We need a solar panel cleaning robot. Our customers run desert plants where dust eats the yield within days and there's no water to spare, so it has to clean dry, by itself, once a day. It lies across one row's module table and travels along the row. There's no mains out there, so it has to top up its own energy. The spare packs on site are 25.6 V. Plan on 200 a year.

The table is 4375 mm from lower to upper edge, give or take 5, tilted up to 45°. It is two framed modules high, frames 30 to 40 mm deep, and the two can meet halfway up at an angle of up to 2° either way. Along the row, expect gaps up to 50 mm, steps up to 15 mm and slopes up to 20°. Leave no more than 25 mm unswept along either edge. Beyond the edges you have 160 mm, down to 200 mm below the glass. Under the upper edge the purlins start 220 mm in. The parking bay takes 500 mm along the row. I want 12 m/min working and 15 going home, two hours on a charge at 300 W, and 70 kg complete. It lives outside: IP65, -20 to +60 °C.

It must stop at the row's ends even if one signal is missed, and wind mustn't take it off the table. Someone standing at the lower edge must reach the stop button and the battery isolator within 500 mm. We have our own sheet metal, welding and machining shop, with the usual suppliers around us for castings, extrusions, mouldings, rubber, coating, electronics and catalogue drive parts.

## Design

**What the table asks**

At 70 kg the robot weighs 687 N. On a 45° table 71 % of that shows up twice: 687 × sin 45° = 486 N pulls it down the slope, and another 486 N presses it on the glass. A 20° slope along the row adds 687 × sin 20° = 235 N against travel. I assume 3 N m of drag per brush, to be tested. With the glass 64 mm under the brush axis that is 47 N each, and the brushes turn against the wheels, so it also holds the robot back. With about 20 N of rolling drag I need roughly 350 N.

**A beam that bends in one place**

A rigid 4.3 m beam is the simplest frame. But if the two modules form a 2° valley, a beam carried near its ends hangs 2091 × 2054 / 4145 × 0.035 = 36 mm over the middle, and soft bristles that reach 28 mm under the glass miss it. So I split the robot into two sections with a hinge that allows ±3°, and put wheels at the lower end, the middle and the upper end.

Each section has two aluminium 6063 box rails, 25 × 55 × 2.5, with the brush between and below them. A single central beam would have to sit on top of the brush and raise everything. With 400 N spread over the 2125 mm between the lower wheel stations, two rails sag 5 × 400 × 2125³ / (384 × 70 000 × 276 600) = 2.6 mm, little against 28. Every through bolt has a sleeve inside the rail, so it can't crush the 2.5 mm walls.

The end boxes double as chain cases. At 400 a year in two depths, a casting would need two large tools. I weld them from laser-cut 5052 instead, with 8 mm panels, and bore the bearing seats after welding so that weld distortion doesn't reach them. Cross members, side plates and wheel channels are cut and folded from 2 and 3 mm sheet.

The boxes stand 9 mm over the glass. A Ø125 wheel sinks 5.2 mm into a 50 mm gap, which is fine. A 15 mm step is not: its corner would come 3.8 mm above the box's underside just before the rear wheel climbs. So I relieve floors and panels by 6 mm between the wheels.

**One gearmotor at each end**

One motor with a shaft along the whole beam would keep both ends in step, but it couldn't correct skew and its shaft would have to cross the hinge. I use two 150 W gearmotors, one per end, so the ends can steer. The lower one also drives the middle wheels through two Ø16 tube shafts. A third motor in the middle would need a chain case there and open a wide gap between the brushes. As drawn, that gap is 66 mm, and a fixed strip brush wipes it.

In each box a 1:1 chain drives the brush. A second chain, which the brush sprocket drives from outside the loop, turns both wheels the other way at half speed. At 30:1 the motor gives 100 rpm, so the wheels turn at 50 rpm: 50 × 0.393 = 19.6 m/min. Torque at the brush shaft is 350 × 0.0625 / 2 ends / 2 + 3 = 8.5 N m, against 12.9 rated. The lower motor drives four of the six wheels; even with three quarters of the pull it needs 11.2. A 15 mm step on a level table adds about 290 N for a moment and takes that to 18 N m, within the peak of twice the rating.

At rated torque the first chain pulls 12.9 / 0.0184 = 701 N. The motor's head is recessed into its mounting plate so that this pull acts 16 mm from its flange, short of mid shaft, where its bearings are good for 900 N. A step's 18 N m makes it 978 N for a moment, within their 1500 static. A turned housing with two 6203 bearings 35 mm apart carries the brush stub and both chains.

The wheels leave 151 mm between their treads, so the Ø185 brush can't pass there. Short Ø150 sleeves run between them, with half a millimetre to spare. At 12 m/min the robot advances 196 mm per brush turn. A single helix on these sleeves would wipe only about 112 mm of that, so they have two. The long sleeves wipe about 184 mm with one and rely on the spread of their tufts for the rest. A fanned strip brush on each end panel carries the sweep on towards the table's edge. The lower edge lies further out, so a straight strip brush on the side of the lower end box carries it past.

**Hanging from the upper edge**

Two rollers in a foot beyond the upper edge carry the 486 N, 243 N each. Plain idlers would be simpler. But on a steep table that also slopes along the row, the wheels press the glass with only 456 N, and 350 N of pull would need a friction of 0.77 on dusty glass. Driving the rollers, which carry as much again, brings that down to 0.38. The worst is then an untilted table, where the rollers carry nothing and the wheels need 350 / 646 = 0.54. Mitre gears and a third chain turn them at the wheels' surface speed.

The lower roller only guides. I allow 200 N on it for a skewed robot, and its slotted bracket suits flat tables from 4368 to 4389 mm. An 8 mm S355 plate reaches 198 mm under the upper module against lift. With 550 N at its tip it sees 550 × 181 / 427 = 233 MPa, and it yields at 355.

The tyres are EPDM moulded on turned hubs. There are eight wheels and driven rollers per robot, 1600 a year, which justifies a mould. Axles are turned from stainless 303.

**Power, leads and sensing**

The 30 Ah pack has 25.6 V, like the spares on site, and holds 768 Wh. A normal level run takes about 61 W at the shafts, perhaps 90 W from the pack, and the 100 W panel on the upper section puts two hours of that back in about two hours of full sun. Battery and electronics sit on the lower section, where people can reach them.

For most of their length the leads run beside the rails, over 90 mm from the bristles, tied about every 200 mm. Sealed couplers and slack loops take them across the hinge. Two magnets at each row end slow and then stop the robot. Sensors 67.5 mm ahead of the axles back them up: after ignoring a 50 mm gap they still have 17 mm before the wheels reach the edge, and from 60 mm/s I expect to stop in about 4. If the first magnet is missed, the motors' Hall count slows the robot instead. Two distance sensors at the upper rollers show skew.

**Putting it together**

The end boxes are welded and coated first, then take bearings, motors and wheels. Rails and cross members follow, with the line shafts, foot, drive units and chains. The brushes go in from below, the straight strip is riveted to the lower end box, and the leads are laid and tied. The upper section gets its charging panel and cover, the two sections meet at the hinge, and the lower covers and the wired control box come last. In service a brush drops out once one clevis pin and one bolt are removed. Each chain is behind a single cover. To take out a motor, the end cover and the cover or charging panel above it come off.

**Against the brief**

The lower retaining plate isn't in the model yet. That plate, the guide bracket's travel, a pack that stands the heat and the buyer's answers on purlins and mass hold up its release.

- Table width: met at 20 °C, 4368 to 4389 mm on flat tables. Bending over a 2° crest draws the rollers about 7 mm closer together, so a 4380 table with such a crest needs 4380 + 7 = 4387. A bolted beam this long can vary by 1 of the 2 mm that leaves, so its built length must be checked. At -20 °C the beam is 4374 × 40 × 0.000023 = 4 mm shorter. Unless the table shrinks too, that misses by 3 mm, so the guide bracket needs 3 mm more outward travel.
- Sweep: met, with 6 mm of the allowed 25 unswept at most along the upper edge and none along the lower. There the fanned strip alone would leave 18 mm, 23 on a 4380 table and about 7 more over a 2° crest, and that only while its tips stay splayed. The straight strip ends 30 mm past the edge of a 4375 table, and still 18 past that of a 4380 one with such a crest. It stands out less than the stop button, so it takes no more of the bay.
- 2° between modules: met. The hinge turns by about 2.2 of its 3°. Over a crest the middle strip loses up to 5.2 of its 11 mm of reach, so it should be renewed after 5 of wear.
- Gaps: met, 3.8 mm left. Steps: 2.2 mm clear, but only about 1.3 where a 50 mm gap and a 2° crest come on top; grip on dusty glass to be tested.
- 20° slope: torque and grip to be tested. If the tyres slip below 0.54 on dusty glass, their rubber or tread must change. At 78 kg the pull is 262 + 94 + 22 = 378 N, and the lower motor needs 378 × 0.75 × 0.0625 / 2 + 3 = 11.9 of its 12.9 N m, which rests on the brush drag I assumed.
- Room: met. 143 mm beyond the upper edge and 125 beyond the lower, of 160; 174 of 200 below the glass, 198 of 220 under the module, 438 of 500 along the row.
- Speed: met, 19.6 m/min against 12 and 15.
- Two hours at 300 W: met with a warm pack, 600 of 768 Wh, until it has aged to 78 % of its capacity. A 25 Ah pack would be 1 kg lighter, but its 640 Wh would fall short after the first 6 % of ageing. Refilling 600 Wh takes over six hours of full sun. The loss in frost has to be measured.
- Mass: missed. My sum of the pieces is about 77.5 kg. The second retaining plate brings it to about 78, 11 % over, which raises the loads from weight as much. No single piece sheds that, so I ask the buyer: will 78 kg do?
- IP65: gaskets, lip seals and breather drains are in place; to be tested.
- -20 to +60 °C: missed by a usual pack in the worst heat, the rest to be tested. The pack must not charge below freezing, so cold mornings delay it. In 60 °C air, sun and electronics heat its closed box beyond what LiFePO4 usually stands: the box's heat balance must be worked out, the box shaded, and a pack chosen that stands the heat that remains.
- Row ends: two independent signals; stopping distance to be tested.
- Wind: the upper end is held, though it can rise by 49 to 59 mm before the plate meets the module's frame. The lower end has only its weight, and a 25 m/s gust could lift with about 650 N against 486 N. That is missed in a storm on steep tables. A second retaining plate, under the lower guide roller, must hold that end, parked or running. The buyer has to say where the purlins start there, in the bay too; the plate's reach and its fixing follow from that.
- Reach: met. The stop button is at the edge, the isolator 430 mm in, of 500.

design.py (build123d, millimetres) builds the pieces and their assembly, and ends with product, the parts list, where each made piece names the folder of its shop programs. Its other words: bodies: what moves as one, the first standing still; joins: how the copies of a body hold; joints: a tree, each at 0 in the pose drawn; holds_by: the pair that keeps a setting, or hand, or load; stops: copies that meet at the end of a range; couples: gears, screws, belts and cables; rolls: how it runs on the floor; cables: drawn only; order: each copy with the way it comes from, and how far; show: about six seconds of the product at work; stands: false if it is held, hung or bolted down; along: threaded on before the wire is fixed; yearly: how many are made in a year; spec: the ratings, loads, sizes and flows of such a product; drives: what moves each axis. Part 1 of 4:

FILE: design.py
"""Solar panel cleaning robot: two hinged sections, each with a gearmotor, a chain case, wheels and a spiral brush.

X runs along the module row, Y up the beam, Z is normal to the glass. Heights are measured from a datum 5 under the end boxes.
At a wheel station, y runs inboard from the face of its panel.
"""

import math

from build123d import *


# ---------------------------------------------------------------- sizes

# Stations along the beam; the middle station is at y = 0
NEAR_Y, FAR_Y = -2235, 2080
SIDES = (-1, 1)

# Sheet, and the inside radius that each thickness is bent to
THIN, SHEET, STOUT, PLATE = 1.5, 2, 3, 8
BEND_R = {THIN: 2, SHEET: 2, STOUT: 4}
CORNER_GAP = 0.2
WELD_GAP = 0.1
GASKET_T, GASKET_GAP = 6, 4  # closed-cell sponge, squeezed by a third
SPACER_D, BEAD = 8, 8  # the spacers that a cover's screws clamp through, and a bead of sealant
CLEAR = {3: 3.4, 4: 4.5, 5: 5.5, 6: 6.6, 8: 9, 10: 10.5, 12: 12.5, 16: 16.5, 22: 22.5}
PITCH = {3: 0.5, 4: 0.7, 5: 0.8, 6: 1, 8: 1.25, 10: 1.5}
PILOT = {2.9: 2.3, 4.2: 3.3}
RIVET_HOLE = 3.2
STANDOFF_D = {3: 4.2, 4: 7.1}

# Rails
RAIL_W, RAIL_H, RAIL_WALL = 25, 55, 2.5  # width and wall
TUBE_EDGE = 1
RAIL_OUT, RAIL_TOP = 197, 205
RAIL_IN, RAIL_X = RAIL_OUT - RAIL_W, RAIL_OUT - RAIL_W / 2
RAIL_LOW, RAIL_Z = RAIL_TOP - RAIL_H, RAIL_TOP - RAIL_H / 2
RAIL_SETBACK = 8
NEAR_RAIL, FAR_RAIL = (NEAR_Y + RAIL_SETBACK, 8), (16, FAR_Y - RAIL_SETBACK)
BOLT_ROWS = (RAIL_Z - 16.5, RAIL_Z + 16.5)
BOLT_COLUMNS = (22, 51, 138)
CRUSH_D, CRUSH_WALL, CRUSH_L, CRUSH_PLAY = {6: 12, 10: 14}, {6: 2.5, 10: 1.5}, RAIL_W - RAIL_WALL, 0.3  # a sleeve on each through bolt
RAIL_WASHER_D, RAIL_WASHER_T = 18, 1.6  # ISO 7093 M6, which bears on the sleeve and on the rail's inner wall

# Cross members
NEAR_MEMBERS, FAR_MEMBERS = (-1860, -1400, -930, -470), (450, 900, 1350, 1750)
MEMBER_FLANGE, MEMBER_TAB, MEMBER_SCREW_Y = 27, 30, -18
MEMBER_ROWS = (163, 189)

# The outside leads run in two lanes beside the rails, 90 or more from the bristles, and are tied to the rails
POWER_D, CORE_WIRE_D, SIGNAL_D, SENSOR_D, TRUNK_D, MOTOR_D = 4, 2, 3.5, 3, 6, 8
TIE_REACH, TIE_HOLE, TIE_W, TIE_T = 22, 6.5, 4.6, 1.2
LANE_X, LANE_Z, GROMMET_HOLE, GROMMET_BORE = RAIL_IN - TIE_REACH, 180, 25, 14  # every plug passes these holes
NEAR_TIES, HINGE_TIES, BOX_TIE = (-1915, -1730), (-990, -800, -610, -420, -230), -2055
TRUNK_TIES, FAR_TIES, RANGE_TIE = (280, 480, 670, 850), (1060, 1260, 1460, 1660), 1840
TIES = {  # for each rail (far, side): the tie that is pulled round its leads, and where along the beam
    (False, -1): {"Cable tie 2x3": (BOX_TIE, *NEAR_TIES), "Cable tie 8": HINGE_TIES},
    (False, 1): {"Cable tie 8": NEAR_TIES, "Cable tie 2x6": HINGE_TIES},
    (True, -1): {"Cable tie 8": TRUNK_TIES + FAR_TIES},
    (True, 1): {"Cable tie 6": TRUNK_TIES, "Cable tie 2x3": (*FAR_TIES, RANGE_TIE)},
}
MEMBER_TIES, MEMBER_TIE_Z = (-20, -85), 192
CLIP_BASE, CLIP_LIFT = 12, 6  # bonded clips hold the sensor leads in the chain cases and on the straps
PANEL_CLIPS, HOOD_CLIPS, HOOD_CLIP_Y, STRAP_CLIP = {-1: (-80, (125, 85)), 1: (48, (150, 105))}, (-50, 20, 120), -32, (46, 118)

# End boxes
BOX_HALF, BOX_LOW, BOX_TOP, BOX_CHAMFER = 200, 5, 220, 50
NEAR_DEPTH, FAR_DEPTH = 82, 122
RIM_W, RIM_CORNER_W, RIM_PASS_D = 16, 9.5, 78  # scalloped to let the wheel sprockets out
RIM_SETBACK = SHEET + GASKET_GAP
FLOOR_HALF = 148.5
FLOOR_TOP = BOX_LOW + PLATE
COVER_SCREWS = [(s * x, z) for s in SIDES for x, z in ((191, 191), (191, 75), (91, 211), (91, 14))]
NEAR_DRAIN, FAR_DRAIN, BOX_DRAIN_D = (132, -60), (132, -16), 10  # flush, at the edge that the table's tilt makes the lowest
# Where they lie over the modules, floors and panels are relieved between the wheels, and clear a step of 17
UNDERCUT_HALF, UNDERCUT_H, UNDERCUT_R, NEAR_UNDERCUT_Y, FAR_UNDERCUT_Y = 115, 6, 9, -54, -20

# Side plates, which tie the rails to the end boxes
SIDE_LENGTH, SIDE_LOW, APRON_LENGTH, SIDE_FLANGE_X = 155, 105, 104, 140
WINDOW_Y, WINDOW_Z, UPPER_WINDOW_Y, UPPER_WINDOW_Z = (15, 88), (123, 147), (62, 129), (168, 187)
SIDE_SCREWS = ((152, 190), (152, 160))
BACKING_X, BACKING_Z, BACKING_T, BACKING_SCREWS = (160, 193), (106, 148), 6, ((183, 116), (183, 138))

# Wheels and their channels
WHEEL_D, WHEEL_W, HUB_D, TYRE_EDGE = 125, 85, 105, 2
HUB_RECESS_D, HUB_WEB, HUB_HOLE_D, HUB_HOLE_R = 96, 22, 20, 32
GLASS_Z = -4  # the boxes stay clear of the modules when a wheel drops into a gap of 50
AXLE_X, AXLE_Z, AXLE_D = 138, GLASS_Z + WHEEL_D / 2, 20
WHEEL_Y, CHANNEL_Y, FAR_INSET = 55, 104, 60
CHANNEL_IN, CHANNEL_LOW, CHANNEL_SHOULDER, CHANNEL_NECK, CHANNEL_FLANGE = 104, 18, 120, 141, 48
CHANNEL_HEEL, TONGUE_ROOT, TONGUE_TIP = 48, 52, 28
LINE_D, LINE_WALL, LINE_START, LINE_PIN_Y, LINE_PIN_D = 16, 1.5, 122, 138, 4
LINE_SLIDE = 30  # with its pins out, a line shaft slides off the near axle
LINE_LENGTH = -NEAR_Y - 2 * LINE_START - LINE_SLIDE
HANGER_Y, HANGER_W, HANGER_ROWS = NEAR_MEMBERS[2], 30, (162, 186)
HANGER_X, HANGER_KNEE = 115, (120, 150)  # its top stands inboard of the cable lane
BUSH_BORE, BUSH_D, BUSH_FLANGE_D = 16, 18, 24  # flanged polymer bush, to the sizes of ISO 3547

# Bearing housings for 6003-2RS (17 x 35 x 10) and a 20 x 35 x 6 lip seal
BEARING_BORE, BEARING_D, BEARING_W, BEARING_SEAT = 17, 35, 10, 4
SEAL_W = 6
SPIGOT_D, SPIGOT_L, SPIGOT_HOLE = 42, 3, 42.3
HOUSING_W, HOUSING_FLANGE, HOUSING_D, HOUSING_L, HOUSING_THROAT = 48, 10, 44, 16, 30
HOUSING_BOLT, HOUSING_EAR = 29, 8.5
SHOULDER_Y, END_PLAY = -PLATE - BEARING_SEAT, 0.5
FLOAT = 2.5  # each way, of the middle axles in their bearings, for the scatter of rails and line shafts

# Drive housing, in which two 6203-2RS (17 x 40 x 12) carry a brush stub and the pull of both chains
DRIVE_BEARING_D, DRIVE_BEARING_W, DRIVE_BEARINGS, DRIVE_PLAY = 40, 12, (-22.5, 12.5), 0.3
DRIVE_D, DRIVE_Y, DRIVE_THROAT = 50, (-24.5, 34), 34
DRIVE_SEAL_W = 7  # a 15 x 40 x 7 lip seal lies flush in its mouth
DRIVE_FLANGE_D, DRIVE_FLANGE, DRIVE_BOLT_R = 76, 8, 31
DRIVE_BOLTS = [spot for s in SIDES for spot in ((s * DRIVE_BOLT_R, 0), (0, s * DRIVE_BOLT_R))]
BORE_GROOVE_D, BORE_GROOVE_W, BORE_CLIP_T = 42.5, 1.85, 1.75  # DIN 472

# Brushes. The soft filament reaches 28 under the glass, and that of the end sleeves 11; sleeves and strips are renewed after 6 of wear
BRUSH_Z, BRUSH_D, END_BRUSH_D, BRUSH_PITCH, BRUSH_Y = 60, 185, 150, 32.5, 57
SLEEVE_L, END_SLEEVE_L, SLEEVE_D, SLEEVE_BORE, SLEEVE_SEAT, TUFTS_A_TURN = 130, 50, 57, 50.2, 28, 54
NEAR_SLEEVES = [END_SLEEVE_L] + 15 * [SLEEVE_L] + 2 * [END_SLEEVE_L]  # the end sleeves run between the wheels
FAR_SLEEVES = 2 * [END_SLEEVE_L] + 14 * [SLEEVE_L]
NEAR_GAP, FAR_GAP = 4.3, 2.8  # each sleeve has its own screw, and swells into these gaps
CORE_D, CORE_WALL, CORE_END = 50, 2, 1
PLUG_D, PLUG_L, IDLE_PLUG_L, PLUG_FLANGE = 45.7, 32, 20, 2
FORK_D, FORK_L, TONGUE_D, TONGUE_T, FORK_PLAY = 32, 18, 15, 9, 0.2  # with its pin and one bolt out, a brush drops out
CLEVIS_D, CLEVIS_HOLE = 6, 6.1
STUB_L, STUB_FLATS, STUB_FLAT_L = 26, 14, 5  # the idle end floats on a fixed stub
IDLE_FIT, IDLE_GROOVE_D, IDLE_GROOVE_W, IDLE_GROOVE_Z, IDLE_CLIP_T = 0.03, 37, 1.6, 1, 1.5  # an N7 seat, still tight at 60 C, and a DIN 472 circlip
CARRIER_Y, CARRIER_END, CARRIER_LEG = 49, 152, 45
IDLE_TIP = (20, BRUSH_Z - 16, 10)

# A fanned strip brush on each end panel wipes the band between the brush's end and the module's frame
STRIP_TIP = GLASS_Z - 11
WIPER_X, WIPER_FOOT_X, WIPER_L, WIPER_Z, WIPER_TOP = 72, 42, 54, (20, 50), 42
WIPER_SCREWS, WIPER_RIVETS = [(50, z) for z in (27, 43)], [(y, 35) for y in (22, 44)]
WIPER_ROOTS, WIPER_TIPS, WIPER_TUFTS = (12, 52), (-20, 60), 11

# A straight strip brush on the near end box's side wipes past the table's lower edge
EDGE_STRIP_Y, EDGE_STRIP_Z, EDGE_STRIP_RIVETS = (-72, 16), (26, 72), [(y, 65) for y in (-52, -20)]

# Chain drive, ISO 606 06B
CHAIN_PITCH, ROLLER_D, CHAIN_INSIDE, LINK_H = 9.525, 6.35, 5.72, 8.2
SMALL_TEETH, LARGE_TEETH, IDLER_TEETH, TOOTH_W = 12, 24, 15, 5.3
SPROCKET_BORE, SPROCKET_L = 14, 26
WHEEL_CHAIN_Y, MOTOR_CHAIN_Y = -51, -35
MOTOR_REACH, MOTOR_ANGLE = 15 * CHAIN_PITCH, 45
MOTOR_X = MOTOR_REACH * math.cos(math.radians(MOTOR_ANGLE))
MOTOR_Z = BRUSH_Z + MOTOR_REACH * math.sin(math.radians(MOTOR_ANGLE))
MOTOR_SIZE, MOTOR_L, MOTOR_PILOT, MOTOR_BOLT_R = 60, 220, 40, 26  # size 60 planetary flange
MOTOR_SCREWS = [(a * MOTOR_BOLT_R / math.sqrt(2), b * MOTOR_BOLT_R / math.sqrt(2)) for a in SIDES for b in SIDES]
MOTOR_PLUG_OFFSET, MOTOR_PLUG_D, MOTOR_PLUG_L = 12, 16, 18
MOTOR_PASS, MOTOR_TRAVEL = 61, (-1, 4)  # the motor slides with its plate, by 2 % of its chain
MOTOR_PLATE_T, MOTOR_PLATE_D, MOTOR_RECESS_D, MOTOR_RECESS, MOTOR_EAR_X, MOTOR_EAR_R = 12, 82, 60.6, 8, 42, 18
MOTOR_FACE_Y = -PLATE - MOTOR_RECESS  # the head reaches into the chain case, so that the chain pulls close to its bearings
MOTOR_WAY = Vector(1, 0).rotate(Axis.Z, MOTOR_ANGLE)
IDLER_X, IDLER_Z, IDLER_LIFT, IDLER_W = -30, 133, 36, 9
IDLER_POST_D, IDLER_SPIGOT = 18, 12
SLIDE_L, SLIDE_W, SLIDE_SLOT, IDLER_TRAVEL, IDLER_SLACK = 112, 30, 24, 20, 1  # the travel takes up more than two links
SLIDE_BOLTS = (-SLIDE_SLOT - IDLER_SLACK, SLIDE_SLOT + IDLER_TRAVEL - IDLER_SLACK)
KEY_DEPTH = {5: (3, 2.3), 6: (3.5, 2.8)}  # DIN 6885: in the shaft, in the hub
CLIP_GROOVE_D, CLIP_GROOVE_W, CLIP_T = 19, 1.3, 1.2  # DIN 471
MITRE_MODULE, MITRE_TEETH, MITRE_BACK, MITRE_FACE, MITRE_L, MITRE_BOSS, MITRE_SET_Z = 2, 20, 30, 8, 17, 23, 3.5

# Upper guide rollers and the foot that drives them
UPPER_X, UPPER_Y = 107, WHEEL_CHAIN_Y - MITRE_BACK
FOOT_TOP, FOOT_W, FOOT_D, FOOT_LIP, PILLAR_L = -101, 320, 154, 3, 60
FOOT_LOW = FOOT_TOP - PLATE - PILLAR_L - SHEET
PILLARS = [(x, UPPER_Y + s * 66) for x in (-90, 0, 90) for s in SIDES]
POST_X, POST_W, POST_D, POST_WALL, POST_Y = HOUSING_BOLT, 20, 80, 2, -66
POST_BOLTS = [(s * POST_X, y) for s in SIDES for y in (-36, -98)]
FOOT_IDLER = (-43, UPPER_Y - 44)
FOOT_DRAIN, VENT_H = (-130, UPPER_Y + 58), 6  # at the edge that the table's tilt makes the lowest
TOE_X, TOE_W, TOE_T, TOE_Y = 124, 40, 8, (-64, 180)
TOE_SCREWS, TOE_SINK = [(TOE_X, y) for y in (-15, -48)], 18  # for ISO 10642 M8

# Lower guide roller
GUIDE_Y, GUIDE_TOP, GUIDE_W, GUIDE_RECESS = -103, -14, 40, 8
GUIDE_BORE, GUIDE_BEARING_D, GUIDE_BEARING_W = 12, 28, 8  # 6001-2RS
GUIDE_DRAIN_D, GUIDE_DRAIN_R = 10, 40
GUIDE_WEB = GUIDE_W - 2 * GUIDE_RECESS
SPINDLE_Z = (-74, 26)
BRACKET_W, BRACKET_H, BRACKET_Y = 60, 14, (-125, -48)
BRACKET_SCREWS = [(s * 14, -62) for s in SIDES]
BRACKET_TRAVEL, BRACKET_TAIL = (-6, 15), -41  # inward and outward, for the table's width and its crests

# Section hinge
PIVOT_Y, HINGE_RANGE, HINGE_T, HINGE_NOSE, SHIM_T, HINGE_PLAY = 100, 3, 4, 122, 1, 0.3
STOP_Y, STOP_ROWS, STOP_D, STOP_SLOT, STOP_HEAD = 35, (RAIL_Z - 11, RAIL_Z + 11), 10, 10.4, 2
BULKHEAD_TAB, BULKHEAD_LEG = 65, (111, 164)
COUPLER_IN, COUPLER_OUT = 90, 125  # inboard of the wheel channels
COUPLERS = {"far motor": -COUPLER_OUT, "panel": COUPLER_IN, "far sensors": COUPLER_OUT}
STRIP_X, STRIP_Y, STRIP_TOP = BEND_R[STOUT] + STOUT - BULKHEAD_LEG[0], (-68, 8), 42  # a strip brush wipes the glass between both brushes
STRIP_RIVETS = [(y, 30) for y in (-58, -32)]

# Sensors and their straps
SENSOR_T, SENSOR_L, SENSOR_H, SENSOR_HOLES, SENSOR_HOLE_Z = 11, 31, 20, 25.4, -7
NEAR_STRAP_Y, FAR_STRAP_Y = -1078, 930
STRAP_TOP, STRAP_LOW, STRAP_W, STRAP_TIP = 178, 56, 66, 37
STRAP_BOLTS, STRAP_BOLT_Z = (12, 52), 165
EDGE_SENSOR_Y, EDGE_SENSOR_Z = STRAP_TIP / 2, 69
RANGE_X, RANGE_Y, RANGE_Z = POST_X + (POST_W + SENSOR_T) / 2, -38, -26
GLAND_X, GLAND_L, PANEL_GLAND_X, PANEL_GLAND_Z, FLOOR_GLAND_Y = 48, 22, {-1: -110, 1: -75}, 185, -30
DOCK_X, DOCK_Y, DOCK_SIZE, DOCK_STUD_L = -89, -62, (32, 10, 12), 20  # a magnetic switch on the near floor; the tips of its studs stand out below
DOCK_STUDS = [(DOCK_X + s * 10, DOCK_Y) for s in SIDES]
JUNCTION_Y, JUNCTION_Z, JUNCTION_H, JUNCTION_BOLT = FAR_MEMBERS[1], HANGER_ROWS[1], 22, 40
JUNCTION_X = HANGER_X - JUNCTION_BOLT
JUNCTION_PORTS = (-28, -14, 0, 14, 28)

# Top covers and charging panel
COVER_T = 1.2
DECK = RAIL_TOP + COVER_T
FAR_COVER = (FAR_RAIL[0], 163)
MOTOR_COVER_SCREWS, NEAR_COVER_SCREWS, FAR_COVER_SCREWS = (-2195, -1930), (-1005, -700, -400, -165, -38), (70, 152)
SOLAR_Y, SOLAR_W, SOLAR_T, SOLAR_CELLS = (165, 2070), 392, 5, (4, 11)
SOLAR_SCREWS, SOLAR_LEAD_Y = (200, 650, 1100, 1550, 2040), 230
CLAMP_X, CLAMP_W, CLAMP_Y, CLAMP_H, CLAMP_BOLT_Y = 88, 50, (128, 178), 7, 145

# Control box
CASE_Y, CASE_W, CASE_L = -1492, 334, 764
MOTOR_COVER, NEAR_COVER = (NEAR_Y + 2, CASE_Y - CASE_L / 2 - 1), (CASE_Y - CASE_L / 2, NEAR_RAIL[1])
LID_TOP, LID_LOW, LID_GAP = 287, 271, 4.5
LID_GASKET_W = 10  # centred on the box's rim, and located by the lid's skirt
CASE_TOP = LID_TOP - THIN - GASKET_GAP
SKIRT = LID_GAP + THIN
LID_W, LID_L = CASE_W + 2 * SKIRT, CASE_L + 2 * SKIRT
ANGLE_TOP, ANGLE_SCREWS, ANGLE_SLIT = 229, (-337, -145, 0, 145, 337), 4
ANGLE_STUDS, ANGLE_STUD_Z = (-250, -72, 72, 250), 220
LATCH_Y, FITTING_RIVET = (-206, 206), 11
CASE_RIVET_Z, LID_RIVET_Z, LATCH_PIVOT, LID_PIVOT = 258, 277, (SKIRT + 7, 263), (SKIRT + 5, 269)
LID_HINGE_Y, LID_OPEN, LID_STOP_R = (-240, -80, 80, 240), 100, 13
BEACON_Y, ANTENNA_Y, BUTTON_Y = 127, 9, -58

# Inside the control box, from its middle
CASE_FLOOR = DECK + THIN
BATTERY_W, BATTERY_L, BATTERY_H, BATTERY_Y = 300, 190, 68, -230
STRAP_X, STRAP_FOOT = 70, 22
STRAP_STUD = BATTERY_L / 2 + 15
TRAY_W, TRAY_L, TRAY_Y, TRAY_LIFT = 300, 360, 90, 8
TRAY_TOP = DECK + TRAY_LIFT + SHEET
TRAY_POSTS = [(s * 140, TRAY_Y + y) for s in SIDES for y in (-170, 0, 170)]
EAR, SOCKET_W, SOCKET_H, SOCKET_L = 6, 9, 7, 5
LOW, MID, HIGH = 7, 15, 23  # the levels at which wires cross the box, over the plate
UNITS = {  # size, cooling fins, and sockets: the side that each is on, how far along it, how high
    "Motor driver": ((62, 96, 28), 7, {"plus": ("+y", 8, MID), "minus": ("+y", -8, LOW), "signal": ("-x", 40, 24), "motor": ("-y", 0, 22)}),
    "Charge controller": ((70, 100, 32), 8, {"plus": ("-x", 30, MID), "minus": ("+x", -30, LOW), "panel": ("+y", -25, HIGH)}),
    "Contactor": ((44, 60, 38), 0, {"in": ("-x", -10, MID), "near": ("-y", 10, MID), "far": ("+y", 2, MID), "coil": ("+x", -18, 29)}),
    "Fuse holder": ((44, 50, 30), 0, {"in": ("-y", 7, MID), "out": ("-x", -15, MID), "switched": ("-x", 0, MID), "drive": ("-x", 15, MID),
                                      "charge": ("+x", 0, HIGH), "control": ("+y", -12, 26)}),
    "Return bar": ((80, 16, 16), 0, {"battery": ("-y", -20, LOW), "charge": ("-y", 20, LOW), "near": ("+y", 30, LOW), "far": ("+y", -30, LOW),
                                     "control": ("+y", -10, 11)}),
}
MODULES = {"near driver": ("Motor driver", 100, 12, 0), "far driver": ("Motor driver", -100, 192, 180), "charger": ("Charge controller", 90, 192, 0),
           "contactor": ("Contactor", -110, 72, 0), "fuse": ("Fuse holder", -110, -48, 0), "return": ("Return bar", 0, -62, 0)}
BATTERY_POLES = ((-103, MID), (-20, LOW))
BOARD_W, BOARD_L, BOARD_T, BOARD_Y, BOARD_LIFT = 100, 140, 1.6, 92, 8
BOARD_HOLES = [(s * 45, y) for s in SIDES for y in (-65, 0, 65)]
BOARD_PLUGS = {"supply": (-25, -62), "stop": (-43, -14), "dock": (-43, 14), "coil": (-43, -40), "near driver": (43, -40), "far driver": (-43, 46),
               "left edge": (-25, 62), "right edge": (25, 62), "far sensors": (43, 40), "beacon": (43, 14), "button": (43, -14), "antenna": (22, -62)}
PORTS = {"near motor": (100, -112, 16), "far motor": (-100, 345, 16), "panel": (100, 345, 16), "far sensors": (140, 345, 16),
         "left edge": (-140, 305, 12), "right edge": (140, 305, 12), "stop": (-114, -110, 12), "dock": (-146, -110, 12)}
PORT_IN, PORT_OUT = 11, 14
CASE_VENT = (0, 345)
CASE_PORTS = [*PORTS.values(), (*CASE_VENT, 12)]
SEAL_T, SEAL_SQUEEZED, SEAL_D = 1, 0.8, {12: 17, 16: 21, 22: 32}

# Switches on the +x side, within reach from the table's lower edge: the stop button on the near end box, the isolator on the control box
STOP_AT, ISOLATOR_AT, SWITCH_L = (-36, 150), (-355, 233), 34

DATUM = VENT_H + SEAL_SQUEEZED - FOOT_LOW  # the drain under the foot is the lowest point
BASE = (Align.CENTER, Align.CENTER, Align.MIN)


# ---------------------------------------------------------------- sketches that several pieces use

def front(y):
    """The plane across the beam at y, drawn in x and z; it extrudes toward -y."""
    return Plane.XZ.offset(-y)


def flank(x):
    """The plane along the beam at x, drawn in y and z; it extrudes toward +x."""
    return Plane.YZ.offset(x)


def level(z):
    return Plane.XY.offset(z)


def outline(points):
    """A polygon; a third number rounds that corner."""
    if sum(a[0] * b[1] - a[1] * b[0] for a, b in zip(points, points[1:] + points[:1])) < 0:
        points = points[::-1]
    with BuildSketch() as shape:
        Polygon(*[p[:2] for p in points], align=None)
        for x, y, radius in (p for p in points if len(p) == 3):
            fillet(shape.vertices().sort_by_distance((x, y, 0))[0], radius)
    return shape.sketch


def span(u, v, radius=0):
    """The rectangle between two pairs of coordinates."""
    return outline([(a, b, radius) if radius else (a, b) for a, b in ((u[0], v[0]), (u[1], v[0]), (u[1], v[1]), (u[0], v[1]))])


def both_sides(points):
    """A half outline on +x, completed by its mirror image."""
    return outline(points + [(-p[0], *p[1:]) for p in reversed(points)])


def holes(places, d):
    with BuildSketch() as pattern:
        with Locations(*places):
            Circle(d / 2)
    return pattern.sketch


def slots(runs, width):
    """Slots, each between two centres."""
    with BuildSketch() as pattern:
        for a, b in runs:
            SlotCenterPoint((Vector(a) + Vector(b)) / 2, b, width)
    return pattern.sketch


def bent(points, t):
    """The section of a bent sheet that lies to the left of a run of points."""
    r, corners = BEND_R[t], [Vector(*p) for p in points]
    ways = [(b - a).normalized() for a, b in zip(corners, corners[1:])]
    near, far = [], []
    for corner, a, b in zip(corners, ways[:1] + ways, ways + ways[-1:]):
        turn = a.cross(b).Z
        other = corner + Vector(0, 0, 1).cross(a + b) * (t / (1 + a.dot(b)))
        radii = [(), ()] if abs(turn) < 1e-6 else [(r + t,), (r,)] if turn > 0 else [(r,), (r + t,)]
        near.append((corner.X, corner.Y, *radii[0]))
        far.append((other.X, other.Y, *radii[1]))
    return outline(near + far[::-1])


def channel(half, back, edge, t):
    """The section of a U with its back at one coordinate and its edges at another."""
    points = [(-half, edge), (-half, back), (half, back), (half, edge)]
    return bent(points if edge > back else points[::-1], t)


def pan(w, l, back, edge, t):
    """A sheet with four walls folded up from its back; the end walls lap the side walls."""
    knee = BEND_R[t] + t
    wall = (back + math.copysign(knee, edge - back), edge)
    with BuildPart() as folded:
        extrude(front(0) * channel(w / 2, back, edge, t), l / 2 - knee, both=True)
        extrude(flank(0) * channel(l / 2, back, edge, t), w / 2 - knee, both=True)
        for s in SIDES:
            extrude(flank(s * (w - t) / 2) * span((t + CORNER_GAP - l / 2, l / 2 - t - CORNER_GAP), wall), t / 2, both=True)
            extrude(front(s * (l - t) / 2) * span((-w / 2, w / 2), wall), t / 2, both=True)
    return folded.part


def turned(profile):
    """A turned piece from its half section, as radius and z."""
    with BuildPart() as piece:
        revolve(Plane.XZ * outline(profile), Axis.Z)
    return piece.part


def ring(bore, d, length, z=0):
    return turned([(bore / 2, z), (d / 2, z), (d / 2, z + length), (bore / 2, z + length)])


def oval(radius, reach, ear):
    """A two-bolt flange, with its ears on x."""
    sine = (radius - ear) / reach
    cosine = math.sqrt(1 - sine ** 2)
    return outline([(s * x, s * y, r) for s in SIDES for x, y, r in ((radius / sine, 0, ear), (0, radius / cosine, radius))])


def keyed_bore(d, key):
    with BuildSketch() as bore:
        Circle(d / 2)
        add(span((0, d / 2 + KEY_DEPTH[key][1]), (-key / 2, key / 2)))
    return bore.sketch


def housing_bolts(x, z, upright):
    return [(x, z + s * HOUSING_BOLT) if upright else (x + s * HOUSING_BOLT, z) for s in SIDES]


STATION_SEATS = [(s * AXLE_X, AXLE_Z, True) for s in SIDES]
FOOT_SEATS = [(x, UPPER_Y, False) for x in (-UPPER_X, 0, UPPER_X)]


def housing_holes(seats, pilot=SPIGOT_HOLE):
    return holes([seat[:2] for seat in seats], pilot) + holes([p for seat in seats for p in housing_bolts(*seat)], CLEAR[6])


# ---------------------------------------------------------------- frame

def rail_holes(far):
    """A rail's holes: through both walls (y, z, size of the bolt), in the inner wall (y, z), in the top (y)."""
    if far:
        columns = [FAR_Y - y for y in (*BOLT_COLUMNS, BOLT_COLUMNS[2] + FAR_INSET)] + [BOLT_COLUMNS[2]]
        extra = [(STOP_Y, z, 6) for z in STOP_ROWS] + [(PIVOT_Y, RAIL_Z, 10)]
        strap, members, top = FAR_STRAP_Y, FAR_MEMBERS, FAR_COVER_SCREWS + SOLAR_SCREWS
    else:
        columns, extra = [NEAR_Y + y for y in BOLT_COLUMNS] + [-y for y in BOLT_COLUMNS], []
        strap, members, top = NEAR_STRAP_Y, NEAR_MEMBERS, MOTOR_COVER_SCREWS + NEAR_COVER_SCREWS + tuple(CASE_Y + y for y in ANGLE_SCREWS)
    through = [(y, z, 6) for y in columns for z in BOLT_ROWS] + [(strap + y, STRAP_BOLT_Z, 6) for y in STRAP_BOLTS] + extra
    return [(y, z - RAIL_Z, d) for y, z, d in through], [(y + MEMBER_SCREW_Y, z - RAIL_Z) for y in members for z in MEMBER_ROWS], top


def tie_holes(far, side):
    return sorted((y, LANE_Z - RAIL_Z) for stations in TIES[far, side].values() for y in stations)


def rail(far, side):
    start, end = FAR_RAIL if far else NEAR_RAIL
    through, inner, top = rail_holes(far)
    with BuildPart() as piece:
        with BuildSketch(front(end)):
            RectangleRounded(RAIL_W, RAIL_H, TUBE_EDGE)
            Rectangle(RAIL_W - 2 * RAIL_WALL, RAIL_H - 2 * RAIL_WALL, mode=Mode.SUBTRACT)
        extrude(amount=end - start)
        for size in sorted({hole[2] for hole in through}):
            spots = [hole[:2] for hole in through if hole[2] == size]
            extrude(flank(0) * holes(spots, CLEAR[size]), side * RAIL_W, mode=Mode.SUBTRACT)
            extrude(flank(0) * holes(spots, CRUSH_D[size] + CRUSH_PLAY), -side * RAIL_W, mode=Mode.SUBTRACT)
        extrude(flank(0) * (holes(inner, PILOT[4.2]) + holes(tie_holes(far, side), TIE_HOLE)), -side * RAIL_W, mode=Mode.SUBTRACT)
        extrude(holes([(0, y) for y in top], PILOT[4.2]), RAIL_H, mode=Mode.SUBTRACT)
    return piece.part


def make_near_left_rail():
    return rail(False, -1)


def make_near_right_rail():
    return rail(False, 1)


def make_far_left_rail():
    return rail(True, -1)


def make_far_right_rail():
    return rail(True, 1)


def crush_sleeve(size):
    """Goes in through the rail's inner wall and bears on the outer one, so that its bolt cannot crush the rail"""
    return ring(CRUSH_D[size] - 2 * CRUSH_WALL[size], CRUSH_D[size], CRUSH_L, -CRUSH_L)


def make_bolt_sleeve():
    return crush_sleeve(6)


def make_pivot_sleeve():
    return crush_sleeve(10)


def make_cross_member():
    knee = BEND_R[SHEET] + SHEET
    with BuildPart() as piece:
        extrude(level(RAIL_LOW) * channel(RAIL_IN, 0, -MEMBER_TAB, SHEET), RAIL_H - knee - SHEET)
        extrude(flank(0) * bent([(0, RAIL_LOW), (0, RAIL_TOP), (-MEMBER_FLANGE, RAIL_TOP)], SHEET), RAIL_IN - 2 * knee, both=True)
        with BuildSketch(front(0)):
            with Locations((0, BRUSH_Z)):
                Circle(BRUSH_D / 2 + 6)
            add(holes([(s * LANE_X, LANE_Z) for s in SIDES], GROMMET_HOLE))
            add(holes([(s * HANGER_X, z) for s in SIDES for z in HANGER_ROWS] + [(JUNCTION_X - JUNCTION_BOLT, JUNCTION_Z)], CLEAR[5]))
            add(holes([(x, MEMBER_TIE_Z) for x in MEMBER_TIES], TIE_HOLE))
        extrude(amount=SHEET, mode=Mode.SUBTRACT)
        extrude(flank(0) * holes([(MEMBER_SCREW_Y, z) for z in MEMBER_ROWS], CLEAR[4]), RAIL_IN, both=True, mode=Mode.SUBTRACT)
    return piece.part


def make_right_side_plate():
    with BuildPart() as piece:
        extrude(level(SIDE_LOW) * bent([(SIDE_FLANGE_X, 0), (BOX_HALF, 0), (BOX_HALF, SIDE_LENGTH)], STOUT), RAIL_TOP - SIDE_LOW)
        with BuildSketch(flank(RAIL_OUT)):
            add(outline([(APRON_LENGTH, SIDE_LOW), (SIDE_LENGTH, SIDE_LOW), (SIDE_LENGTH, RAIL_LOW), (APRON_LENGTH, RAIL_LOW, 6)]))
            add(span(WINDOW_Y, WINDOW_Z, 3))
            add(span(UPPER_WINDOW_Y, UPPER_WINDOW_Z, 5))
            add(holes([(y, z) for y in BOLT_COLUMNS for z in BOLT_ROWS], CLEAR[6]))
        extrude(amount=STOUT, mode=Mode.SUBTRACT)
        extrude(front(STOUT) * holes(SIDE_SCREWS + BACKING_SCREWS, CLEAR[6]), STOUT, mode=Mode.SUBTRACT)
    return piece.part


def make_left_side_plate():
    with BuildPart() as piece:
        mirror(make_right_side_plate(), Plane.YZ)
    return piece.part


def make_backing_bar():
    """Clamps a side plate's flange up to its bend, where the robot's weight pries it off the panel"""
    with BuildPart() as piece:
        with BuildSketch(front(BACKING_T)):
            add(span(BACKING_X, BACKING_Z, 2))
            add(holes(BACKING_SCREWS, CLEAR[6]), mode=Mode.SUBTRACT)
        extrude(amount=BACKING_T)
    return piece.part


def make_right_channel():
    """Carries a wheel's inner bearing; the notch lets the motor pass, and the flanges end under the axle."""
    web, edge = CHANNEL_Y - STOUT, CHANNEL_Y + CHANNEL_FLANGE
    with BuildPart() as piece:
        extrude(level(CHANNEL_LOW) * bent([(CHANNEL_IN, edge), (CHANNEL_IN, web), (RAIL_IN, web), (RAIL_IN, edge)], STOUT), RAIL_TOP - CHANNEL_LOW)
        with BuildSketch(front(edge)):
            add(outline([(CHANNEL_IN, CHANNEL_SHOULDER), (CHANNEL_NECK, CHANNEL_SHOULDER, 14), (CHANNEL_NECK, RAIL_TOP), (CHANNEL_IN, RAIL_TOP)]))
            for s in SIDES:
                flange = AXLE_X + s * (RAIL_IN - AXLE_X)
                add(outline([(flange, CHANNEL_LOW), (flange, CHANNEL_HEEL), (AXLE_X + s * TONGUE_ROOT / 2, CHANNEL_HEEL), (AXLE_X + s * TONGUE_TIP / 2, CHANNEL_LOW)]))
            add(housing_holes(STATION_SEATS[1:], SPIGOT_D))
        extrude(amount=edge - web, mode=Mode.SUBTRACT)
        extrude(flank(RAIL_IN) * holes([(BOLT_COLUMNS[2], z) for z in BOLT_ROWS], CLEAR[6]), -STOUT, mode=Mode.SUBTRACT)
    return piece.part


def make_left_channel():
    with BuildPart() as piece:
        mirror(make_right_channel(), Plane.YZ)
    return piece.part


def make_middle_bulkhead():
    """Closes the near section: it carries the middle wheels, the near brush, the strip brush and the cable couplers"""
    (inner, outer), web = BULKHEAD_LEG, STOUT - PLATE
    with BuildPart() as piece:
        extrude(level(RAIL_LOW) * channel(RAIL_IN, -PLATE, BULKHEAD_TAB, STOUT), RAIL_H)
        extrude(front(web) * both_sides([(outer, RAIL_LOW), (outer, CHANNEL_LOW, 8), (inner, CHANNEL_LOW), (inner, 140, 12), (52, 140, 12), IDLE_TIP]), STOUT)
        extrude(level(CHANNEL_LOW) * bent([(STRIP_X, STRIP_Y[0]), (STRIP_X, web), (-AXLE_X, web)], STOUT), STRIP_TOP - CHANNEL_LOW)
        with BuildSketch(front(web)):
            add(housing_holes(STATION_SEATS))
            add(holes([(0, BRUSH_Z)], CLEAR[8]))
            add(holes([(-x, LANE_Z) for x in COUPLERS.values()], CLEAR[16]))
        extrude(amount=STOUT, mode=Mode.SUBTRACT)
        extrude(flank(STRIP_X) * holes(STRIP_RIVETS, RIVET_HOLE), -STOUT, mode=Mode.SUBTRACT)
        extrude(flank(0) * holes([(y, z) for y in BOLT_COLUMNS[:2] for z in BOLT_ROWS], CLEAR[6]), RAIL_IN, both=True, mode=Mode.SUBTRACT)
    return piece.part


def make_brush_carrier():
    """Closes the far section and carries the far brush"""
    with BuildPart() as piece:
        extrude(level(RAIL_LOW) * channel(RAIL_IN, CARRIER_Y, CARRIER_END, STOUT), RAIL_H)
        extrude(front(CARRIER_Y + STOUT) * both_sides([(110, RAIL_LOW), (CARRIER_LEG, 110, 10), IDLE_TIP]), STOUT)
        with BuildSketch(front(CARRIER_Y + STOUT)):
            with Locations(*[(s * (COUPLER_IN + COUPLER_OUT) / 2, LANE_Z - 2) for s in SIDES]):
                SlotCenterToCenter(COUPLER_OUT - COUPLER_IN, 30)
            add(holes([(0, BRUSH_Z)], CLEAR[8]))
        extrude(amount=STOUT, mode=Mode.SUBTRACT)
        with BuildSketch(flank(0)):
            add(holes([(BOLT_COLUMNS[2], z) for z in BOLT_ROWS], CLEAR[6]))
            add(holes([(PIVOT_Y, RAIL_Z)], CLEAR[10]))
        extrude(amount=RAIL_IN, both=True, mode=Mode.SUBTRACT)
    return piece.part


def make_hinge_plate():
    with BuildPart() as piece:
        with BuildSketch(flank(0)):
            add(outline([(-SIDE_LENGTH, RAIL_TOP, 2), (-SIDE_LENGTH, RAIL_LOW, 2), (-APRON_LENGTH, RAIL_LOW, 6), (-APRON_LENGTH, SIDE_LOW, 2),
                         (0, SIDE_LOW, 2), (0, RAIL_LOW, 6), (HINGE_NOSE, RAIL_LOW, 12), (HINGE_NOSE, RAIL_TOP, 12)]))
            add(span([-y for y in WINDOW_Y], WINDOW_Z, 3), mode=Mode.SUBTRACT)
            add(holes([(-y, z) for y in BOLT_COLUMNS for z in BOLT_ROWS], CLEAR[6]), mode=Mode.SUBTRACT)
            add(holes([(PIVOT_Y, RAIL_Z)], BUSH_D), mode=Mode.SUBTRACT)
            for z in STOP_ROWS:
                radius, angle = math.hypot(PIVOT_Y - STOP_Y, z - RAIL_Z), math.degrees(math.atan2(z - RAIL_Z, STOP_Y - PIVOT_Y))
                swing = HINGE_RANGE - math.degrees((STOP_SLOT - STOP_D) / 2 / radius)
                with BuildLine(mode=Mode.PRIVATE) as track:
                    CenterArc((PIVOT_Y, RAIL_Z), radius, angle - swing, 2 * swing)
                SlotArc(track.edges()[0], STOP_SLOT, mode=Mode.SUBTRACT)
        extrude(amount=HINGE_T)
    return piece.part


def make_hinge_shim():
    """Holds the hinge plate clear of the far rail"""
    with BuildPart() as piece:
        with BuildSketch(flank(0)):
            add(span((-SIDE_LENGTH, NEAR_RAIL[1]), (RAIL_LOW, RAIL_TOP), 2))
            add(holes([(-y, z) for y in BOLT_COLUMNS for z in BOLT_ROWS], CLEAR[6]), mode=Mode.SUBTRACT)
        extrude(amount=SHIM_T)
    return piece.part


HINGE_STACK = SHIM_T + HINGE_T + HINGE_PLAY
HINGE_PIN = dict(start=-42, steps=[(10, 0), (BUSH_BORE - 0.05, HINGE_STACK), (22, HINGE_STACK + 6)], threads=[(-42, -24)], flats=19)
STOP_SLEEVE = [(CLEAR[6] / 2, 0), (STOP_D / 2 - 0.3, 0), (STOP_D / 2, 0.3), (STOP_D / 2, HINGE_STACK), (7.5, HINGE_STACK),
               (7.5, HINGE_STACK + STOP_HEAD), (CLEAR[6] / 2, HINGE_STACK + STOP_HEAD)]


def make_hinge_pin():
    return shaft(HINGE_PIN)


def make_stop_sleeve():
    return turned(STOP_SLEEVE)


def make_sensor_strap():
    with BuildPart() as piece:
        with BuildSketch(flank(0)):
            add(outline([(0, STRAP_TOP, 3), (0, STRAP_LOW, 3), (STRAP_TIP, STRAP_LOW, 3), (STRAP_W, RAIL_LOW, 10), (STRAP_W, STRAP_TOP, 3)]))
            add(holes([(y, STRAP_BOLT_Z) for y in STRAP_BOLTS], CLEAR[6]), mode=Mode.SUBTRACT)
            add(holes(STRAP_PILOTS, PILOT[2.9]), mode=Mode.SUBTRACT)
        extrude(amount=STOUT)
    return piece.part


STRAP_PILOTS = [(EDGE_SENSOR_Y + s * SENSOR_HOLES / 2, EDGE_SENSOR_Z + SENSOR_HOLE_Z) for s in SIDES]


def make_shaft_hanger():
    low, high, half, top = AXLE_Z - HANGER_W / 2, HANGER_ROWS[1] + 10, HANGER_W / 2, HANGER_X - AXLE_X
    edge = [(0, low, 12), (0, HANGER_KNEE[0], 10), (top, HANGER_KNEE[1], 10), (top, high, 3)]
    with BuildPart() as piece:
        with BuildSketch(front(STOUT)):
            add(outline([(x + half, z, r) for x, z, r in edge] + [(x - half, z, r) for x, z, r in reversed(edge)]))
            add(holes([(top, z) for z in HANGER_ROWS], CLEAR[5]), mode=Mode.SUBTRACT)
            add(holes([(0, AXLE_Z)], BUSH_D), mode=Mode.SUBTRACT)
        extrude(amount=STOUT)
    return piece.part


def make_wiper_bracket():
    """Holds a strip brush between the drive housing and a wheel"""
    with BuildPart() as piece:
        extrude(level(WIPER_Z[0]) * bent([(WIPER_FOOT_X, 0), (WIPER_X, 0), (WIPER_X, WIPER_L)], STOUT), WIPER_Z[1] - WIPER_Z[0])
        extrude(front(STOUT) * holes(WIPER_SCREWS, CLEAR[5]), STOUT, mode=Mode.SUBTRACT)
        extrude(flank(WIPER_X) * holes(WIPER_RIVETS, RIVET_HOLE), -STOUT, mode=Mode.SUBTRACT)
    return piece.part


# ---------------------------------------------------------------- end boxes

def end_shape(inset, corner_inset=None, low=BOX_LOW, radius=None):
    """The end box seen along the beam, inset from its outside."""
    corner = (inset if corner_inset is None else corner_inset) * math.sqrt(2)
    radius = radius or BEND_R[SHEET] + SHEET - inset
    foot = BOX_HALF - BOX_CHAMFER - corner + low - BOX_LOW
    return both_sides([(foot, low), (BOX_HALF - inset, BOX_LOW + BOX_CHAMFER + corner - inset, radius), (BOX_HALF - inset, BOX_TOP - inset, radius)])


def rim_opening():
    return end_shape(SHEET + RIM_W, RIM_CORNER_W, BOX_LOW + RIM_W, 8)


MOTOR_RUN = [Vector(MOTOR_X, MOTOR_Z) + MOTOR_WAY * travel for travel in MOTOR_TRAVEL]
MOTOR_BOLTS = [tuple(Vector(MOTOR_X, MOTOR_Z) + MOTOR_WAY.rotate(Axis.Z, s * 90) * MOTOR_EAR_X)[:2] for s in SIDES]
PANEL_TAPS = [(s * x, z) for s in SIDES for x, z in SIDE_SCREWS + BACKING_SCREWS] + [(x, BRUSH_Z + z) for x, z in DRIVE_BOLTS]
PANEL_SLIDE = [(IDLER_X, IDLER_Z + along) for along in SLIDE_BOLTS]
PANEL_GLANDS = [(x, PANEL_GLAND_Z) for x in PANEL_GLAND_X.values()]
FLOOR_GLANDS = [(s * GLAND_X, FLOOR_GLAND_Y) for s in SIDES]


def make_end_panel():
    with BuildPart() as piece:
        with BuildSketch(front(0)):
            add(end_shape(SHEET + WELD_GAP))
            add(housing_holes(STATION_SEATS, SPIGOT_D), mode=Mode.SUBTRACT)
            add(holes([(0, BRUSH_Z)], DRIVE_D), mode=Mode.SUBTRACT)
            add(slots([MOTOR_RUN], MOTOR_PASS), mode=Mode.SUBTRACT)
            add(both_sides([(UNDERCUT_HALF, 0), (UNDERCUT_HALF, BOX_LOW + UNDERCUT_H, 2)]), mode=Mode.SUBTRACT)
            for spots, size in ((WIPER_SCREWS, 5), (PANEL_TAPS, 6), (PANEL_SLIDE + MOTOR_BOLTS, 8), (PANEL_GLANDS, 16)):
                add(holes(spots, size), mode=Mode.SUBTRACT)
        extrude(amount=PLATE)
    return piece.part


def make_motor_plate():
    """Takes the motor's head in a recess and slides on the inside of the panel, whose opening it covers. Both faces are bedded in sealant"""
    with BuildPart() as piece:
        with BuildSketch():
            add(oval(MOTOR_PLATE_D / 2, MOTOR_EAR_X, MOTOR_EAR_R))
            Circle(MOTOR_PILOT / 2, mode=Mode.SUBTRACT)
            add(holes(MOTOR_SCREWS, CLEAR[5]), mode=Mode.SUBTRACT)
            add(slots([[(s * MOTOR_EAR_X, -travel) for travel in MOTOR_TRAVEL] for s in SIDES], CLEAR[8]), mode=Mode.SUBTRACT)
        extrude(amount=-MOTOR_PLATE_T)
        extrude(holes([(0, 0)], MOTOR_RECESS_D), -MOTOR_RECESS, mode=Mode.SUBTRACT)
    return piece.part


def make_end_rim():
    with BuildPart() as piece:
        with BuildSketch(front(PLATE)):
            add(end_shape(SHEET + WELD_GAP))
            add(rim_opening(), mode=Mode.SUBTRACT)
            add(holes([(s * AXLE_X, AXLE_Z) for s in SIDES], RIM_PASS_D), mode=Mode.SUBTRACT)
            add(holes(COVER_SCREWS, 5), mode=Mode.SUBTRACT)
        extrude(amount=PLATE)
    return piece.part


def hood(depth):
    half = [(BOX_HALF - BOX_CHAMFER, BOX_LOW), (BOX_HALF, BOX_LOW + BOX_CHAMFER), (BOX_HALF, BOX_TOP)]
    with BuildPart() as piece:
        extrude(front(0) * bent(half + [(-x, z) for x, z in reversed(half)], SHEET), depth - SHEET)
    return piece.part


def make_near_hood():
    with BuildPart() as piece:
        add(hood(NEAR_DEPTH))
        extrude(flank(BOX_HALF) * (holes([STOP_AT], CLEAR[22]) + holes(EDGE_STRIP_RIVETS, RIVET_HOLE)), -SHEET, mode=Mode.SUBTRACT)
    return piece.part


def make_far_hood():
    return hood(FAR_DEPTH)


def floor_shape(depth):
    return span((-FLOOR_HALF, FLOOR_HALF), (RIM_SETBACK + PLATE - depth, -PLATE))


def undercut(y):
    return level(BOX_LOW) * both_sides([(UNDERCUT_HALF, 0), (UNDERCUT_HALF, y, UNDERCUT_R)])


def make_near_floor():
    with BuildPart() as piece:
        with BuildSketch(level(BOX_LOW)):
            add(floor_shape(NEAR_DEPTH))
            add(holes(BRACKET_SCREWS, 6), mode=Mode.SUBTRACT)
            add(holes([NEAR_DRAIN], BOX_DRAIN_D), mode=Mode.SUBTRACT)
            add(holes(DOCK_STUDS, CLEAR[4]), mode=Mode.SUBTRACT)
        extrude(amount=PLATE)
        extrude(undercut(NEAR_UNDERCUT_Y), UNDERCUT_H, mode=Mode.SUBTRACT)
    return piece.part


def make_far_floor():
    with BuildPart() as piece:
        with BuildSketch(level(BOX_LOW)):
            add(floor_shape(FAR_DEPTH))
            add(housing_holes(FOOT_SEATS, SPIGOT_D), mode=Mode.SUBTRACT)
            add(holes(POST_BOLTS, 6), mode=Mode.SUBTRACT)
            add(holes(FLOOR_GLANDS, 16), mode=Mode.SUBTRACT)
            add(holes([FAR_DRAIN], BOX_DRAIN_D), mode=Mode.SUBTRACT)
        extrude(amount=PLATE)
        extrude(undercut(FAR_UNDERCUT_Y), UNDERCUT_H, mode=Mode.SUBTRACT)
    return piece.part


def make_end_cover():
    with BuildPart() as piece:
        with BuildSketch(front(SHEET)):
            add(end_shape(0))
            add(holes(COVER_SCREWS, CLEAR[5]), mode=Mode.SUBTRACT)
        extrude(amount=SHEET)
    return piece.part


def make_end_gasket():
    with BuildPart() as piece:
        with BuildSketch(front(0)):
            add(end_shape(SHEET + 0.3))
            add(rim_opening(), mode=Mode.SUBTRACT)
            add(holes(COVER_SCREWS, SPACER_D), mode=Mode.SUBTRACT)
        extrude(amount=GASKET_T)
    return piece.part

# ---------------------------------------------------------------- shafts, housings and wheels

# Journals slide into their bearings (g6), so no fit is pressed through the balls; only the drive stubs take theirs tight (k5), on the bench
BAR, JOURNAL, TIGHT_JOURNAL, SEAT = AXLE_D - 0.03, BEARING_BORE - 0.01, BEARING_BORE + 0.01, SPROCKET_BORE - 0.02
EDGE, RELIEF_W, RELIEF = 0.5, 1.3, 0.2
END_TAP, END_TAP_DEPTH, END_DRILL_DEPTH = 5, 13, 17


def shaft_profile(spec):
    """The half section of a stepped shaft: steps are (diameter, z of its end); each is chamfered, and relieved at its shoulder."""
    steps, z, points = spec["steps"], spec["start"], []
    for k, (d, end) in enumerate(steps):
        before, after = steps[k - 1][0] if k else 0, steps[k + 1][0] if k + 1 < len(steps) else 0
        r, under = d / 2, d / 2 - RELIEF
        points += [(r - EDGE, z), (r, z + EDGE)] if before < d else [(under, z), (under, z + RELIEF_W), (r, z + RELIEF_W)]
        for g in (g for g in spec.get("grooves", ()) if z < g < end):
            points += [(r, g), (CLIP_GROOVE_D / 2, g), (CLIP_GROOVE_D / 2, g + CLIP_GROOVE_W), (r, g + CLIP_GROOVE_W)]
        points += [(r, end - EDGE), (r - EDGE, end)] if after < d else [(r, end - RELIEF_W), (under, end - RELIEF_W), (under, end)]
        z = end
    return [(0, spec["start"])] + points + [(0, z)]


def flats(across):
    """What two flats take off a shaft."""
    with BuildSketch() as waste:
        for s in SIDES:
            add(span((s * across / 2, s * AXLE_D), (-AXLE_D, AXLE_D)))
    return waste.sketch


def shaft(spec):
    """keys: (width, length, z of the middle, shaft diameter), toward +x. pins: (d, z) along x. tapped: an end screw at the start.
    flats: across the last step, or from flats_from on."""
    start, end = spec["start"], spec["steps"][-1][1]
    with BuildPart() as piece:
        revolve(Plane.XZ * outline(shaft_profile(spec)), Axis.Z)
        for width, length, z, d in spec.get("keys", ()):
            with BuildSketch(flank(d / 2 - KEY_DEPTH[width][0])):
                with Locations((0, z)):
                    SlotOverall(length, width, rotation=90)
            extrude(amount=width, mode=Mode.SUBTRACT)
        for d, z in spec.get("pins", ()):
            extrude(flank(0) * holes([(0, z)], d), AXLE_D, both=True, mode=Mode.SUBTRACT)
        if spec.get("tapped"):
            core = (END_TAP - PITCH[END_TAP]) / 2
            revolve(Plane.XZ * outline([(0, start), (END_TAP / 2, start), (END_TAP / 2, start + END_TAP_DEPTH), (core, start + END_TAP_DEPTH),
                                        (core, start + END_DRILL_DEPTH), (0, start + END_DRILL_DEPTH + 0.6 * core)]), Axis.Z, mode=Mode.SUBTRACT)
        if "flats" in spec:
            extrude(level(end) * flats(spec["flats"]), spec.get("flats_from", spec["steps"][-2][1]) - end, mode=Mode.SUBTRACT)
    return piece.part


SPROCKET_SHOULDER = WHEEL_CHAIN_Y + SPROCKET_L
SPROCKET_END = [(SEAT, SPROCKET_SHOULDER + 0.5), (JOURNAL, SHOULDER_Y)]  # the end screw clamps sprocket, distance ring and bearing on the shoulder
SPROCKET_KEY = (5, 20, WHEEL_CHAIN_Y + SPROCKET_L / 2 - 0.5, SPROCKET_BORE)
DISTANCE_D, DISTANCE_L = 22, SHOULDER_Y - BEARING_W - SPROCKET_SHOULDER
UPRIGHT_SPAN = FLOOR_TOP - FOOT_TOP
UPRIGHT_MITRE = BRUSH_Z - MITRE_BACK - FOOT_TOP
CORE_Y = BRUSH_Y - CORE_END
CLEVIS_Z = -PLUG_FLANGE - FORK_L / 2


def axle(wheel, bearing, sprocket, *line_pin):
    """A wheel axle: where its wheel and its inner housing lie, whether it takes a sprocket, and where a line shaft is pinned to it."""
    start, outer_end, play = ((WHEEL_CHAIN_Y + 0.5, SPROCKET_END, END_PLAY) if sprocket else
                              (SHOULDER_Y - BEARING_W - FLOAT - 1, [(JOURNAL, SHOULDER_Y + FLOAT)], FLOAT))
    steps = outer_end + [(BAR, bearing + BEARING_SEAT - play), (JOURNAL, bearing + HOUSING_L + 1)]
    return dict(start=start, steps=steps + [(LINE_D - 2 * LINE_WALL - 0.3, y + 12) for y in line_pin],
                grooves=[wheel - HUB_WEB / 2 - CLIP_GROOVE_W, wheel + HUB_WEB / 2], tapped=sprocket,
                keys=[(6, 18, wheel, AXLE_D)] + sprocket * [SPROCKET_KEY], pins=[(LINE_PIN_D, y) for y in line_pin])


def drive_stub(hubs, key_length):
    """Carries hubs of so much length on one key, and ends, beyond its lip seal, in the tongue that drives a brush."""
    steps = [(SEAT, SPROCKET_SHOULDER), (TIGHT_JOURNAL, DRIVE_BEARINGS[0] + DRIVE_BEARING_W), (BAR, DRIVE_BEARINGS[1]),
             (TIGHT_JOURNAL, DRIVE_BEARINGS[1] + DRIVE_BEARING_W + 2), (TONGUE_D, CORE_Y - PLUG_FLANGE - 0.5)]
    return dict(start=SPROCKET_SHOULDER - hubs + 0.5, steps=steps, tapped=True, keys=[(5, key_length, SPROCKET_SHOULDER - hubs / 2, SPROCKET_BORE)],
                flats=TONGUE_T, flats_from=DRIVE_Y[1] + 1, pins=[(CLEVIS_HOLE, CORE_Y + CLEVIS_Z)])


NEAR_AXLE = axle(WHEEL_Y, CHANNEL_Y, True, LINE_PIN_Y)
MIDDLE_AXLE = axle(WHEEL_Y, CHANNEL_Y, False, LINE_PIN_Y + LINE_SLIDE)
FAR_AXLE = axle(WHEEL_Y + FAR_INSET, CHANNEL_Y + FAR_INSET, True)
ROLLER_AXLE = axle(WHEEL_Y, UPRIGHT_SPAN, True)
NEAR_DRIVE_STUB, FAR_DRIVE_STUB = drive_stub(SPROCKET_L, 20), drive_stub(SPROCKET_L + MITRE_L, 40)
UPRIGHT_SHAFT = dict(start=WHEEL_CHAIN_Y + 0.5, tapped=True, keys=[SPROCKET_KEY, (5, 18, UPRIGHT_MITRE + 9.5, SPROCKET_BORE)],
                     steps=SPROCKET_END + [(BAR, UPRIGHT_SPAN + BEARING_SEAT - END_PLAY), (JOURNAL, UPRIGHT_MITRE - END_PLAY), (SEAT, UPRIGHT_MITRE + MITRE_L + 3)])


def make_near_axle():
    return shaft(NEAR_AXLE)


def make_middle_axle():
    return shaft(MIDDLE_AXLE)


def make_far_axle():
    return shaft(FAR_AXLE)


def make_roller_axle():
    return shaft(ROLLER_AXLE)


def make_near_drive_stub():
    return shaft(NEAR_DRIVE_STUB)


def make_far_drive_stub():
    return shaft(FAR_DRIVE_STUB)


IDLE_STUB = [(JOURNAL / 2 - EDGE, STUB_L), (JOURNAL / 2, STUB_L - EDGE), (JOURNAL / 2, 0)]


def make_idle_stub():
    """Bolted to the bulkhead or the carrier, with flats for a spanner"""
    with BuildPart() as piece:
        revolve(Plane.XZ * outline(IDLE_STUB + [(4, 0), (4, STUB_L)]), Axis.Z)
        extrude(flats(STUB_FLATS), STUB_FLAT_L, mode=Mode.SUBTRACT)
    return piece.part


def make_upright_shaft():
    return shaft(UPRIGHT_SHAFT)


POCKET_D, POCKET_END, PILOT_D = BEARING_D - 0.01, BEARING_SEAT + BEARING_W, SPIGOT_D - 0.08
HOUSING_BLANK = 2 * (HOUSING_BOLT + HOUSING_EAR) + 1
HOUSING = [(POCKET_D / 2 + EDGE, -SPIGOT_L), (PILOT_D / 2 - EDGE, -SPIGOT_L), (PILOT_D / 2, EDGE - SPIGOT_L), (PILOT_D / 2, 0), (HOUSING_BLANK / 2, 0),
           (HOUSING_BLANK / 2, HOUSING_FLANGE), (HOUSING_D / 2, HOUSING_FLANGE), (HOUSING_D / 2, HOUSING_L - 1), (HOUSING_D / 2 - 1, HOUSING_L),
           (HOUSING_THROAT / 2, HOUSING_L), (HOUSING_THROAT / 2, POCKET_END), (POCKET_D / 2, POCKET_END), (POCKET_D / 2, EDGE - SPIGOT_L)]


def housing_flange():
    return oval(HOUSING_W / 2, HOUSING_BOLT, HOUSING_EAR)


def make_bearing_housing():
    with BuildPart() as piece:
        revolve(Plane.XZ * outline(HOUSING), Axis.Z)
        extrude(housing_flange(), HOUSING_L, both=True, mode=Mode.INTERSECT)
        extrude(holes(housing_bolts(0, 0, False), 6), HOUSING_FLANGE, mode=Mode.SUBTRACT)
    return piece.part


DRIVE_BORE, DRIVE_PILOT = DRIVE_BEARING_D + 0.01, DRIVE_D - 0.08
BORE_GROOVE_Y = DRIVE_BEARINGS[1] + DRIVE_BEARING_W + DRIVE_PLAY
DRIVE_NOSE = [(DRIVE_PILOT / 2 - EDGE, DRIVE_Y[0]), (DRIVE_PILOT / 2, DRIVE_Y[0] + EDGE), (DRIVE_PILOT / 2, 0), (DRIVE_FLANGE_D / 2, 0)]
DRIVE_BOSS = [(DRIVE_D / 2 - EDGE, DRIVE_Y[1]), (DRIVE_D / 2, DRIVE_Y[1] - EDGE), (DRIVE_D / 2, DRIVE_FLANGE), (DRIVE_FLANGE_D / 2, DRIVE_FLANGE)]
DRIVE_SEAT = [(DRIVE_BORE / 2 + 1, DRIVE_Y[1]), (DRIVE_BORE / 2, DRIVE_Y[1] - 1), (DRIVE_BORE / 2, DRIVE_BEARINGS[0]), (DRIVE_THROAT / 2, DRIVE_BEARINGS[0]),
              (DRIVE_THROAT / 2, DRIVE_Y[0])]
